**Kick-off: passive processor heatsink for the 2U rack server**

Our 2U server needs a fanless heatsink for its processor. The chassis fans push air through a duct over it. We need 100,000 a year.

**Cooling**
- 145 W, at no more than 0.25 K/W from processor lid to inlet air, with 45 m³/h through the duct.
- Inlet air reaches 35 °C. The chassis lies flat. Some models blow front to back and some the other way, so air may enter at either end.

**Room**
- The duct is 82 mm wide inside, and its roof is 66 mm above the lid. Along the air there is 106 mm.
- Mass: 550 g at most, because it hangs on the board.

**Socket (LGA2011, narrow frame)**
- The lid is 40 mm square.
- Four M4 × 0.7 threaded posts stand on 94 mm (along the air) by 56 mm. Their tops are 3.8 ±0.5 mm below the lid's top and 4.2 mm above the board. Nothing may touch the board.
- The socket needs 222 to 355 N in total on the lid. This must not depend on how hard the technician tightens.
- The face on the lid must be flat within 0.08 mm.

**Service**
- The duct comes off first. One technician then fits or removes the heatsink from above with a cross-head screwdriver.
- It arrives ready to fit, and nothing may come loose over a live rack.

Processes and suppliers are open. Please come back with a layout, the load cases worked through, and a verdict on each of these targets.

---

**What the brief comes down to**

- Heat: 145 W at 0.25 K/W allows 36 K, so the lid may reach 71 °C. At 45 m³/h (0.0125 m³/s) the air warms by 145 / (1.15 × 0.0125 × 1007) = 10 K.
- Clamping: 355 N over four screws is 89 N each at worst.
- Space: the duct sets the outside. I fill it, since air that passes beside the fins does no work.

**Getting heat to the top of the fins**

1. **Heat pipes feed the fins at two heights.** The alternative is plain fins on a thick base. With an estimated 54 W/m²K, a 0.4 mm aluminium fin 60 mm high is only 47% effective (mL = 2.07). A second feed 35 mm up raises that to about 85%, treating the row of pipes as a line. Over about 0.36 m² of fin, the step from fin to air falls from 0.11 to 0.06 K/W.

2. **Three 6 mm U-shaped copper pipes, with their bends inside the stack.** The pipe supplier's least bend radius is 12 mm, so a bend takes 15 mm of width. Bends outside both flanks would leave 52 mm of the 82 mm duct for fins, or 21 fins. Slots 7 mm wide let the bends pass through the fins, and 32 fit.

3. **Two bends on the left, one on the right.** With all three on one side, the fins there would hold no upper leg. As arranged, every fin is joined to at least one, and each pipe has 25 collars. The lower legs lie 9 mm apart over the lid; the upper legs spread to 31 mm apart, so the outer pipes lean 32.5°. The layout is symmetrical along the air, so either end can be the inlet.

**Fins that space and hold themselves**

4. **Aluminium 1050-H14, 0.4 mm thick, at 2.45 mm pitch.** Copper fins lose: about 70 cm³ of web would weigh 620 g, over the whole allowance. Except on the last fin, each foot and top is folded 2.55 mm wide and bears on the next fin's rounded fold, which sets the pitch. The folded tops also keep air in the channels.

5. **Clinched tongues, not loose fins in a comb.** Tongues 1.5 mm wide pass through 1.6 mm eyes in the next fin and are bent behind its web. The stack handles as one piece before soldering.

**A base of two metals**

6. **Copper block in an aluminium 5052-H32 plate.** A copper plate of 80 × 104 × 3.5 mm would weigh 261 g before machining. The block covers the lid and leaves 2.1 mm of copper under the pipes. Round pipes laid straight on the lid would cover at most 18 of its 40 mm width.

7. **The clamp load bypasses the solder.** The block's 1.2 mm flange bears under the plate, so the plate pushes it directly onto the lid.

**A clamp load that the technician cannot change**

8. **Sprung shoulder screws.** A plain M4 screw at 0.9 N·m pulls about 0.9 / (0.2 × 0.004) = 1,100 N, far too much. Here the shoulder lands on the post after 2.6 mm of travel, and further torque adds nothing to the lid load.

9. **Spring rate 14.6 N/mm.** Free length is 13.6 mm and seated length 8.9 mm: 4.7 × 14.6 = 69 N each, 275 N in all. The ±0.5 mm on the posts moves the total by 29 N, to 245–304 N. With 1.1 mm wire on a 6.1 mm mean diameter, seated stress is 801 MPa, or about 1,020 MPa with the curvature factor. That is 47% of music wire's strength. Solid length is about 7.2 mm; pressed that far, the spring would see 93 N and 1,090 MPa without the factor, 50% of its strength, where EN 13906-1 allows 56%.

10. **E-clips keep the screws captive.** At rest each spring, at 11.5 mm, pulls its clip against the plate with 31 N.

11. **Screwdriver shafts in the stack's corners.** The screw pattern lies within the footprint. Four fins on each side are 85 mm long instead of 103, which opens shafts of 10.2 × 9 mm. The long fins' flanges narrow to 2.05 mm there. At full width the left ones would clear the 7 mm screw heads by only 0.05 mm; now they clear by 0.55 mm.

12. **Four pegs place the stack.** They stand 1 mm high in gaps in the short fins' feet and limit sideways drift in soldering to 0.15 mm.

**Making 100,000 a year**

- Fins: 3.2 million a year justify one progressive die, with punches that switch between six outlines. It needs one strip, one pitch, and tongues that leave the die straight. The clinched stack is nickel plated whole.
- Plate: pegs half-sheared, window and outline punched; pockets, screw holes and spring seats milled; tumbled and nickel plated.
- Block: sawn from copper flat bar, boss and open grooves milled in one set-up, then tumbled.
- Springs: coiled from music wire, ends ground, nickel plated and baked.
- Bought: bent, sealed and plated pipes with sintered wicks; shoulder screws; 3/16 in E-clips; thermal paste.
- Joining: one tin-bismuth reflow at about 170 °C. Brazing heat would burst the water-filled pipes. Nickel lets the solder wet the aluminium. The solder melts near 138 °C, well above the 71 °C lid.

**Order of assembly**

1. Push each fin onto the last, clinch, and plate the stack.
2. Slide in the outer pipes from the left and the middle one from the right.
3. Seat the block in the plate from below; apply solder paste.
4. Lower the stack over the pegs, lay solder rods in the 2.3 mm holes above the pipes, clamp and reflow.
5. Clean, then skim the contact face flat. Doing this after reflow removes soldering distortion.
6. Drop a spring and a screw down each shaft; push on the clips from the side.
7. Print the 38 mm square paste patch.

**Check against the brief**

- 0.25 K/W at 145 W: to be tested. My estimate is 0.19 K/W, with about 24 W in each pipe.
- Air from either end: met by symmetry.
- Width and length: met, 80 mm over the pipe ends in 82, and 104 mm in 106.
- Height: met, 64.8 mm above the lid with paste, under a roof at 66.
- Mass: met, about 400 g against 550 g.
- Posts: met, M4 on 94 × 56 mm.
- Board: met, the tips stop 0.7 mm above it. Confirm the post heights on the socket drawing before release.
- Clamp load: 245–304 N over the socket's scatter. Our own spring and height tolerances, and the springs' relaxation, must fit in the 23 N left at the low end, or 0.39 mm of spring travel; that sum is to be worked out before release, then tested.
- Independence from torque: met once the shoulders seat.
- Flatness of 0.08 mm: to be tested on skimmed parts.
- Service: met, with driver access from above and captive screws; it arrives with springs, screws and paste in place.
- 100,000 a year: the process suits it; the die's output is to be proved.

**Weak spots**

- The upper pipes cross every channel at one height, so the channels open at most 65% of the 80 × 64.7 mm face: 31 × 2.05 × 53.2 mm. The bends and lower legs block some more. Pressure drop needs a test at 45 m³/h, and we must ask the buyer what the chassis fans can give there.
- With stack and screw both pushed over, head clearance falls to 0.55 − 0.15 − 0.22 = 0.18 mm. The 7.2 mm spring, in its 7.5 mm seat, keeps 0.45 − 0.15 − 0.15 = 0.15 mm at the fins' feet.
- The pipe pockets leave 0.8 mm of plate. At 89 N a screw, the plate's side rails see 89 × 22 / 13.4 = 146 MPa there, against a yield typically near 190 MPa but only about 160 MPa at the ASTM B209 minimum, before the soldered fins help as ribs. That margin is too thin with the pockets' sharp corners: the ribs' share, slots included, must be worked out before release, and the plate made thicker if it falls short.

design.py (build123d, millimetres) builds the pieces and their assembly, and ends with product, the parts list, where each made piece names the folder of its shop programs. Its other words: bodies: what moves as one, the first standing still; joins: how the copies of a body hold; joints: a tree, each at 0 in the pose drawn; stops: copies that meet at the end of a range; springs: their two ends; order: each copy with the way it comes from, and how far; show: about six seconds of the product at work; stands: false if it is held, hung or bolted down; mounted: what a wall, door or bench holds; set: formed after fitting; prop: only held or worked on; hosted: borne by the machine named in part_of; part_of: the larger machine; yearly: how many are made in a year; spec: the ratings, loads, sizes and flows of such a product; tools: tool points with their payload.

FILE: design.py
"""Passive 2U processor heat sink: 32 zipped fins, soldered on three heat pipes and a base plate."""
import math

from build123d import *


# Base plate
width, length, plate_t, plate_r = 80, 104, 3.5, 1.5
plate_z = 6  # its underside, above the screw tips
deck = plate_z + plate_t
screw_x, screw_y = 56, 94  # LGA2011 narrow frame, M4 x 0.7
screw_hole, seat_d, seat_depth = 5.2, 7.5, 2.5
window, window_r = 44, 3
pocket_w, pocket_depth, pocket_end = 8, 2.7, 35  # room for the lower pipe bends
peg_d, peg_h, peg_y, peg_play = 3.5, 1, 35, 0.15  # half-sheared pegs that place the fin stack for soldering

# Contact block
block_w, block_l, flange_t = 50, 45, 1.2  # a cut of flat bar that covers the lid of an LGA2011 package
block_play = 0.4  # in the punched window
boss, block_h = window - block_play, flange_t + plate_t
block_z = plate_z - flange_t

# Heat pipes; heights are above the plate
pipe_d, bend_r, tip_r = 6, 12, 1  # R12 is the least that the pipes' maker bends
tail_d, tail_l = 3, 4  # the swaged and welded end of each lower leg
bore = pipe_d + 0.2  # of grooves, arches and collars, with room for solder
low_pitch, low_h = 9, 0.5  # the lower legs stay round
high_pitch, high_h = 31, 35
lean = math.degrees(math.atan2(high_pitch - low_pitch, high_h - low_h))
outer_rise = math.hypot(high_pitch - low_pitch, high_h - low_h)
leg_end = 20.5  # the lower legs end inside the block
SIDES = (-1, 0, 1)

# Fins
fin_t, fin_h, fin_pitch, fin_r = 0.4, 60, 2.45, 3
long_l, short_l = 103, 85
fold_r = fin_t
fold = fold_r + fin_t
flange_w = fin_pitch + 0.1  # it bears on the next fin's rounded fold
end_w, lip_w = 2.05, 1.3  # the flanges' ends beside the screws, and what is left of the end fin's top flange
slot_w, collar_h = 7, 1
solder_d, solder_h = 2.3, high_h + 5.3
vent_w, vent_at, sill = 3, 30, fin_h - 1
gap_w, gap_h, gap_at = 4, 1.2, 18  # gaps in the feet
notch_w, notch_depth, notch_at = 2, 0.3, (9, fin_h - 9)  # where the fin hung on its strip

# Zip locks: a tongue passes through the eye in the next fin's fold and is clinched tight behind its web
top_lock, foot_lock, eye_w, eye_l = 38.5, 27, 1.6, 1.6
hook_w, hook_h = 1.5, 1.4
relief_l, relief_w = 3, 0.3
tongue_l = fin_pitch + math.pi / 2 * (fold_r + fin_t / 2) + hook_h - fold  # before it is clinched
TOP_LOCKS, FOOT_LOCKS = ([side * lock for side in SIDES] for lock in (top_lock, foot_lock))
RELIEF = [(-hook_w / 2, -relief_w), (hook_w / 2, -relief_w), (hook_w / 2 + relief_l, 0), (-hook_w / 2 - relief_l, 0)]

# The kinds of fin, from left to right; slots are for the pipes whose bends pass through, the short fins' gaps for the pegs
KINDS = {
    "Left fin": dict(span=long_l, slots=(-1, 1), gaps=(-gap_at, gap_at)),
    "Left short fin": dict(span=short_l, slots=(-1, 1), gaps=(-peg_y, peg_y)),
    "Middle fin": dict(span=long_l, slots=()),
    "Right short fin": dict(span=short_l, slots=(0,), gaps=(-peg_y, peg_y)),
    "Right fin": dict(span=long_l, slots=(0,)),
    "End fin": dict(span=long_l, slots=(0,), last=True),
}
STACK = [kind for kind, count in zip(KINDS, (3, 4, 18, 4, 2, 1)) for _ in range(count)]
first_fin = -((len(STACK) - 1) * fin_pitch + end_w) / 2
FIN_X = [first_fin + k * fin_pitch for k in range(len(STACK))]
last_fin = FIN_X[-1]

# A peg behind each screw holds the nearest long fin away from it
left_peg = FIN_X[STACK.index("Left short fin") - 1] + flange_w + peg_play + peg_d / 2
right_peg = FIN_X[STACK.index("Right fin")] - peg_play - peg_d / 2
PEGS = [(x, y) for x in (left_peg, right_peg) for y in (-peg_y, peg_y)]

# Paste and processor
paste_w, paste_t = 38, 0.1
chip_w, chip_l, chip_t, lid_w, lid_h, lid_r = 45, 52.5, 1.2, 40, 3.2, 2  # LGA2011 package
post_drop = 3.8  # the posts of the LGA2011 frame end this far below the lid, and the board lies 8 to 8.5 below it
post_z = block_z - paste_t - post_drop
watts, most_clamp_n = 145, 355

# Sprung screws
thread_d, thread_pitch, thread_l, shoulder_d = 4, 0.7, 3.5, 4.76
head_d, head_h, head_r, tip_chamfer = 7, 4, 0.5, 0.5
cross_l, cross_w, cross_depth, cross_angle = 4.4, 1, 2.4, 60
clip_bore, clip_d, clip_t, clip_mouth, clip_play = 3.73, 8.5, 0.64, 3.2, 0.1  # ASME B18.27 E-ring for a 3/16 in shank
spring_d, spring_wire, spring_coils, spring_l = 7.2, 1.1, 4.5, 11.5
spring_free = 13.6  # 14.6 N/mm: 31 N at rest; seated 69 N each and 275 N in all, where LGA2011 asks 222 to 355
spring_z = deck - seat_depth
head_z = spring_z + spring_l
travel = round(thread_l - post_z, 1)  # until the shoulder lands on the socket's post
CORNERS = [(sx * screw_x / 2, sy * screw_y / 2) for sx, sy in ((-1, -1), (1, 1), (1, -1), (-1, 1))]

# Direction along x, and place across, of each pipe's bend
BENDS = [(-1, -low_pitch), (1, 0), (-1, low_pitch)]


def make_base_plate():
    with BuildPart() as plate:
        with BuildSketch():
            RectangleRounded(width, length, plate_r)
            RectangleRounded(window, window, window_r, mode=Mode.SUBTRACT)
        extrude(amount=plate_t)
        with BuildSketch(Plane.XY.offset(plate_t)):
            with Locations([(way * pocket_end / 2, y) for way, y in BENDS]):
                SlotOverall(pocket_end, pocket_w)
        extrude(amount=-pocket_depth, mode=Mode.SUBTRACT)
        with Locations([(x, y, plate_t) for x, y in CORNERS]):
            CounterBoreHole(screw_hole / 2, seat_d / 2, seat_depth)
        for z, mode in ((plate_t, Mode.ADD), (0, Mode.SUBTRACT)):  # each peg, and the pit that it is pushed out of
            with BuildSketch(Plane.XY.offset(z)):
                with Locations(PEGS):
                    Circle(peg_d / 2)
            extrude(amount=peg_h, mode=mode)
    return plate.part


def make_contact_block():
    """Its flange bears under the plate, so the solder doesn't carry the clamp load."""
    with BuildPart() as block:
        with BuildSketch():
            Rectangle(block_l, block_w)
        extrude(amount=flange_t)
        with BuildSketch():
            RectangleRounded(boss, boss, window_r)
        extrude(amount=block_h)
        with BuildSketch(Plane.YZ):
            with Locations([(side * low_pitch, block_h + low_h) for side in SIDES]):
                Circle(bore / 2)
        extrude(amount=boss / 2, both=True, mode=Mode.SUBTRACT)
    return block.part


def slot_corners(side, beyond=0):
    """A pipe slot through foot and web, to the centre of its round end or so far beyond."""
    angle = math.radians(side * lean)
    end = Vector(side * high_pitch, high_h) + Vector(math.sin(angle), math.cos(angle)) * beyond
    across = Vector(math.cos(angle), -math.sin(angle)) * slot_w / 2
    a, b = end - across, end + across
    x0, x1 = (p.X - (p.Y - fold) * math.tan(angle) for p in (a, b))
    return [(x1, -2 * flange_w), (x1, fold), (b.X, b.Y), (a.X, a.Y), (x0, fold), (x0, -2 * flange_w)]


def fin(span, slots, gaps=(), last=False, clinched=True):
    """Lies flat: x along the air, y up from the foot, z toward the next fin. The last fin has no tongues."""
    long, mid = span == long_l, fin_t / 2
    foot, top = (end_w, lip_w) if last else (flange_w, flange_w)
    from_edge = (Align.CENTER, Align.MIN)
    with BuildPart() as part:
        # Foot, web and top flange
        with BuildSketch(Plane.YZ):
            with BuildLine():
                FilletPolyline((mid, foot), (mid, mid), (fin_h - mid, mid), (fin_h - mid, top), radius=fold_r + mid)
            trace(line_width=fin_t)
        extrude(amount=span / 2, both=True)
        # Outline, slots and solder holes
        with BuildSketch() as outline:
            Rectangle(span, fin_h - fold, align=from_edge)
            if long:
                fillet(outline.vertices().group_by(Axis.Y)[-1], fin_r)  # the arc ends at the fold
                with Locations([(side * span / 2, y) for side in (-1, 1) for y in notch_at]):
                    Rectangle(2 * notch_depth, notch_w, mode=Mode.SUBTRACT)
            Rectangle(span - 2 * fin_r if long else span, fin_h, align=from_edge)
            with Locations((-vent_at, sill), (vent_at, sill)):
                Rectangle(vent_w, fin_h - sill, align=from_edge, mode=Mode.SUBTRACT)
            for x in gaps:
                with Locations((x, 0)):
                    Rectangle(gap_w, gap_h, align=from_edge, mode=Mode.SUBTRACT)
            for side in slots:
                Polygon(*slot_corners(side), align=None, mode=Mode.SUBTRACT)
                with Locations((side * high_pitch, high_h)):
                    Circle(slot_w / 2, mode=Mode.SUBTRACT)
            if not slots:  # arches over the lower pipe legs
                with Locations([(side * low_pitch, 0) for side in SIDES]):
                    SlotCenterToCenter(2 * low_h, bore, rotation=90, mode=Mode.SUBTRACT)
            with Locations([(side * high_pitch, solder_h) for side in SIDES]):
                Circle(solder_d / 2, mode=Mode.SUBTRACT)
        extrude(amount=flange_w, mode=Mode.INTERSECT)
        # The flanges' ends keep clear of the springs and their seats
        with Locations([(side * (long_l + short_l) / 4, 0, end_w) for side in (-1, 1)]):
            Box((long_l - short_l) / 2, fin_h, flange_w, align=(*from_edge, Align.MIN), mode=Mode.SUBTRACT)
        # Collars round the upper pipe legs
        with Locations([(side * high_pitch, high_h, fin_t) for side in SIDES if side not in slots]):
            Cylinder((bore + fin_t) / 2, collar_h, align=(Align.CENTER, Align.CENTER, Align.MIN))
            Hole(bore / 2)
        # Zip locks in both flanges; the foot's middle one is lost where the middle pipe passes
        foot_locks = [x for x in FOOT_LOCKS if x or 1 in slots]
        for edge, inward, locks in ((0, 1, foot_locks), (fin_h, -1, TOP_LOCKS)):
            with Locations([(x, edge + inward * fold / 2, eye_l / 2) for x in locks]):
                Box(eye_w, fold, eye_l, mode=Mode.SUBTRACT)
            if last:
                continue
            y, back = edge + inward * mid, fin_pitch + fin_t + mid
            with BuildSketch(Plane.XZ.offset(-y)):
                with Locations([(x, flange_w - relief_w / 2) for x in locks]):
                    Polygon(*RELIEF, align=Align.CENTER)
            extrude(amount=mid, both=True, mode=Mode.SUBTRACT)
            with BuildSketch(*[Plane.YZ.offset(x) for x in locks]):
                with BuildLine():
                    if clinched:
                        FilletPolyline((y, eye_l), (y, back), (edge + inward * hook_h, back), radius=fold_r + mid)
                    else:
                        Line((y, eye_l), (y, tongue_l))
                trace(line_width=fin_t)
            extrude(amount=hook_w / 2, both=True)
    return part.part


def make_left_fin():
    return fin(**KINDS["Left fin"])


def make_left_short_fin():
    return fin(**KINDS["Left short fin"])


def make_middle_fin():
    return fin(**KINDS["Middle fin"])


def make_right_short_fin():
    return fin(**KINDS["Right short fin"])


def make_right_fin():
    return fin(**KINDS["Right fin"])


def make_end_fin():
    return fin(**KINDS["End fin"])


def heat_pipe(rise, back, low_end, high_end):
    """A U in the xz plane, its lower leg on the x axis; the other sizes are places along x."""
    with BuildPart() as pipe:
        with BuildLine(Plane.XZ) as path:
            FilletPolyline((low_end, 0), (back, 0), (back, rise), (high_end, rise), radius=bend_r)
        with BuildSketch(Plane.YZ.offset(low_end)):
            Circle(pipe_d / 2)
        sweep(path=path.line)
        fillet(pipe.faces().filter_by(GeomType.PLANE).sort_by(Axis.Z)[-1].edge(), tip_r)
        tail = pipe.faces().filter_by(GeomType.PLANE).sort_by(Axis.Z)[0]
        chamfer(tail.edge(), (pipe_d - tail_d) / 2, tail_l, reference=tail)
    return pipe.part


def make_outer_heat_pipe():
    return heat_pipe(outer_rise, first_fin + pipe_d / 2, leg_end, width / 2)


def make_middle_heat_pipe():
    # Its bend lies in the right-hand fins
    return heat_pipe(high_h - low_h, last_fin + fin_t - pipe_d / 2, -leg_end, -width / 2)


def make_shoulder_screw():
    """Origin at the tip."""
    groove_z, shank_z = plate_z - clip_t, plate_z + clip_play
    steps = [(thread_d, 0, thread_l), (shoulder_d, thread_l, groove_z), (clip_bore, groove_z, shank_z),
             (shoulder_d, shank_z, head_z), (head_d, head_z, head_z + head_h)]
    with BuildPart() as screw:
        for d, z0, z1 in steps:
            with BuildSketch(Plane.XY.offset(z0)):
                Circle(d / 2)
            extrude(amount=z1 - z0)
        rims = screw.edges().filter_by(GeomType.CIRCLE).sort_by(Axis.Z)
        chamfer(rims[0], tip_chamfer)
        fillet(rims[-1], head_r)
        with BuildSketch(Plane.XZ, Plane.YZ):
            with Locations((0, head_z + head_h - cross_depth / 2)):
                Trapezoid(cross_l, cross_depth, cross_angle, rotation=180)
        extrude(amount=cross_w / 2, both=True, mode=Mode.SUBTRACT)
    return screw.part


def make_spring():
    with BuildPart() as spring:
        with BuildSketch():
            Circle(spring_d / 2)
            Circle(spring_d / 2 - spring_wire, mode=Mode.SUBTRACT)
        extrude(amount=spring_l)
    return spring.part


def make_e_clip():
    with BuildPart() as clip:
        with BuildSketch():
            Circle(clip_d / 2)
            Circle(clip_bore / 2, mode=Mode.SUBTRACT)
            Rectangle(clip_mouth, clip_d, align=(Align.CENTER, Align.MIN), mode=Mode.SUBTRACT)
        extrude(amount=clip_t)
    return clip.part


def make_paste_patch():
    with BuildPart() as paste:
        Box(paste_w, paste_w, paste_t, align=(Align.CENTER, Align.CENTER, Align.MAX))
    return paste.part


def make_processor():
    """Origin on top of its lid."""
    with BuildPart() as chip:
        with BuildSketch():
            RectangleRounded(lid_w, lid_w, lid_r)
        extrude(amount=-lid_h)
        with BuildSketch(Plane.XY.offset(-lid_h)):
            Rectangle(chip_w, chip_l)
        extrude(amount=-chip_t)
    return chip.part


def fin_places(kind):
    return [Location((x, 0, deck), (90, 90, 0)) for x, name in zip(FIN_X, STACK) if name == kind]


if __name__ == "__main__":
    left, left_short, middle = make_left_fin(), make_left_short_fin(), make_middle_fin()
    right_short, right, end = make_right_short_fin(), make_right_fin(), make_end_fin()
    outer_pipe, screw, spring, clip = make_outer_heat_pipe(), make_shoulder_screw(), make_spring(), make_e_clip()
    assembly = Compound(children=[
        Location((0, 0, plate_z)) * make_base_plate(),  # Base plate-1
        Location((0, 0, block_z)) * make_contact_block(),  # Contact block-1
        *[place * left for place in fin_places("Left fin")],  # Left fin
        *[place * left_short for place in fin_places("Left short fin")],  # Left short fin
        *[place * middle for place in fin_places("Middle fin")],  # Middle fin
        *[place * right_short for place in fin_places("Right short fin")],  # Right short fin
        *[place * right for place in fin_places("Right fin")],  # Right fin
        *[place * end for place in fin_places("End fin")],  # End fin
        *[Location((0, side * low_pitch, deck + low_h), (-side * lean, 0, 0)) * outer_pipe for side in (-1, 1)],  # Outer heat pipe
        Location((0, 0, deck + low_h)) * make_middle_heat_pipe(),  # Middle heat pipe-1
        *[Location((x, y, 0)) * screw for x, y in CORNERS],  # Shoulder screw
        *[Location((x, y, spring_z)) * spring for x, y in CORNERS],  # Spring
        *[Location((x, y, plate_z - clip_t), (0, 0, 0 if y < 0 else 180)) * clip for x, y in CORNERS],  # E-clip
        Location((0, 0, block_z)) * make_paste_patch(),  # Paste patch-1
        Location((0, 0, block_z - paste_t)) * make_processor(),  # Processor-1
    ])

fins = [f"{kind}-{STACK[:k + 1].count(kind)}" for k, kind in enumerate(STACK)]
pipes = {-1: "Outer heat pipe-1", 0: "Middle heat pipe-1", 1: "Outer heat pipe-2"}
screws = list(enumerate(CORNERS, 1))

product = {
    "name": "2U passive CPU heat sink",
    "yearly": 100000,
    "part_of": "2U rack server",
    "stands": False,
    "mounted": ["Processor-1"],  # the socket holds the processor, and its frame's four posts hold the screws
    "pieces": {
        "Base plate": {"folder": "base_plate", "material": "aluminium 5052-H32", "finish": "nickel"},
        "Contact block": {"folder": "contact_block", "material": "copper", "finish": "copper"},
        **{kind: {"folder": kind.lower().replace(" ", "_"), "material": "aluminium 1050-H14", "finish": "nickel", "set": kind != STACK[-1]}
           for kind in KINDS},
        "Spring": {"folder": "spring", "material": "spring steel", "finish": "nickel"},
        "Outer heat pipe": {"bought": f"heat pipe 6 x 163, sintered wick, U-bent by its maker to R{bend_r}, legs {outer_rise:.1f} +-0.1 apart",
                            "material": "copper", "finish": "nickel", "grams": 16},
        "Middle heat pipe": {"bought": f"heat pipe 6 x 153, sintered wick, U-bent by its maker to R{bend_r}, legs {high_h - low_h} +-0.1 apart",
                             "material": "copper", "finish": "nickel", "grams": 15},
        "Shoulder screw": {"bought": "captive shoulder screw M4, shoulder 4.76 x 15, cross recess", "material": "steel", "finish": "nickel", "hosted": True,
                           "threads": [{"male": True, "d": thread_d, "pitch": thread_pitch, "from": [0, 0, thread_l], "to": [0, 0, 0]}]},
        "E-clip": {"bought": "E-clip 3/16 in, ASME B18.27", "material": "spring steel", "finish": "nickel", "grams": 0.15},
        "Paste patch": {"bought": "thermal paste pad 38 x 38 x 0.1, 5 W/mK", "material": "silicone", "finish": "grey plastic", "grams": 0.4},
        "Processor": {"bought": f"LGA2011 processor {watts} W", "material": "copper", "finish": "nickel", "grams": 45, "prop": True},
    },
    "bodies": {"sink": ["Base plate-1"], **{f"screw {n}": [f"Shoulder screw-{n}", f"E-clip-{n}"] for n, _ in screws}},
    "joins": [
        *[[name, neighbour, "stake"] for name, neighbour in zip(fins, fins[1:])],  # the clinched tongues
        # Tin-bismuth solder in one reflow; it wets the aluminium by its nickel coat
        ["Contact block-1", "Base plate-1", "solder"],
        *[[pipe, "Contact block-1", "solder"] for pipe in pipes.values()],
        *[[name, "Base plate-1", "solder"] for name in fins],
        *[[name, "Contact block-1", "solder"] for name, kind in zip(fins, STACK) if kind == "Middle fin"],
        *[[name, pipes[side], "solder"] for name, kind in zip(fins, STACK) for side in SIDES if side not in KINDS[kind]["slots"]],
        *[[f"E-clip-{n}", f"Shoulder screw-{n}", "snap"] for n, _ in screws],
        ["Paste patch-1", "Contact block-1", "glue"],
        ["Paste patch-1", "Processor-1", "rests"],  # in use the four springs press it on
    ],
    "joints": [{"name": f"screw {n}", "type": "slide", "on": "sink", "moves": f"screw {n}", "at": [x, y, deck], "axis": [0, 0, -1],
                "range": [0, travel]} for n, (x, y) in screws],
    "stops": [{"joint": f"screw {n}", "at": 0, "between": [f"E-clip-{n}", "Base plate-1"]} for n, _ in screws],
    "springs": [{"copy": f"Spring-{n}", "from": ["sink", [x, y, spring_z]], "to": [f"screw {n}", [x, y, head_z]]} for n, (x, y) in screws],
    "order": [
        # The press pushes each fin straight onto the one before and clinches its tongues; the stack is plated whole
        {"group": "stack", "steps": [
            {"put": [fins[-1]]},
            *[{"put": [name], "from": [-1, 0, 0], "travel": 2 * fin_pitch} for name in fins[-2::-1]],
            {"put": [pipes[-1], pipes[1]], "from": [-1, 0, 0], "travel": width},
            {"put": [pipes[0]], "from": [1, 0, 0], "travel": width + fin_pitch}]},
        {"put": ["Base plate-1"]},
        {"put": ["Contact block-1"], "from": [0, 0, -1], "travel": 2 * block_h},
        {"put": ["@stack"], "from": [0, 0, 1], "travel": pipe_d},
        # Reflow, and the skim of the contact face, come here
        {"put": [f"Spring-{n}" for n, _ in screws], "from": [0, 0, 1], "travel": fin_h + spring_l},
        {"put": [f"Shoulder screw-{n}" for n, _ in screws], "from": [0, 0, 1], "travel": deck + fin_h},
        *[{"put": [f"E-clip-{n}"], "from": [0, math.copysign(1, y), 0], "travel": clip_d + 1} for n, (x, y) in screws],
        {"put": ["Paste patch-1"], "from": [0, 0, -1], "travel": plate_z},
        {"put": ["Processor-1"], "from": [0, 0, -1], "travel": plate_z},
    ],
    "show": [
        *[{"move": {f"screw {n}": travel}, "seconds": 1} for n, _ in screws],
        {"move": {f"screw {n}": 0 for n, _ in screws}, "seconds": 2},
    ],
    "spec": {
        "size": [length, width, None],
        "grams": 400,
        "watts": watts,  # the heat that it is rated for; it draws no power
        "loads": [{"on": "Base plate-1", "newtons": most_clamp_n / len(CORNERS), "way": [0, 0, -1], "at": [x, y, spring_z]} for x, y in CORNERS],
        "mates": [["Shoulder screw-1", "M4"], ["Base plate-1", f"holes {screw_y} x {screw_x}"]],
        # It is gripped across the whole stack, at the folded top
        "swap": {"pull": [0, 0, 1], "grip": "Left fin-1", "tools": True, "undo": [f"Shoulder screw-{n}" for n, _ in screws]},
        "air": {"in": [0, -1, 0], "watts": watts, "rise": 10, "m_s": 3},
    },
}
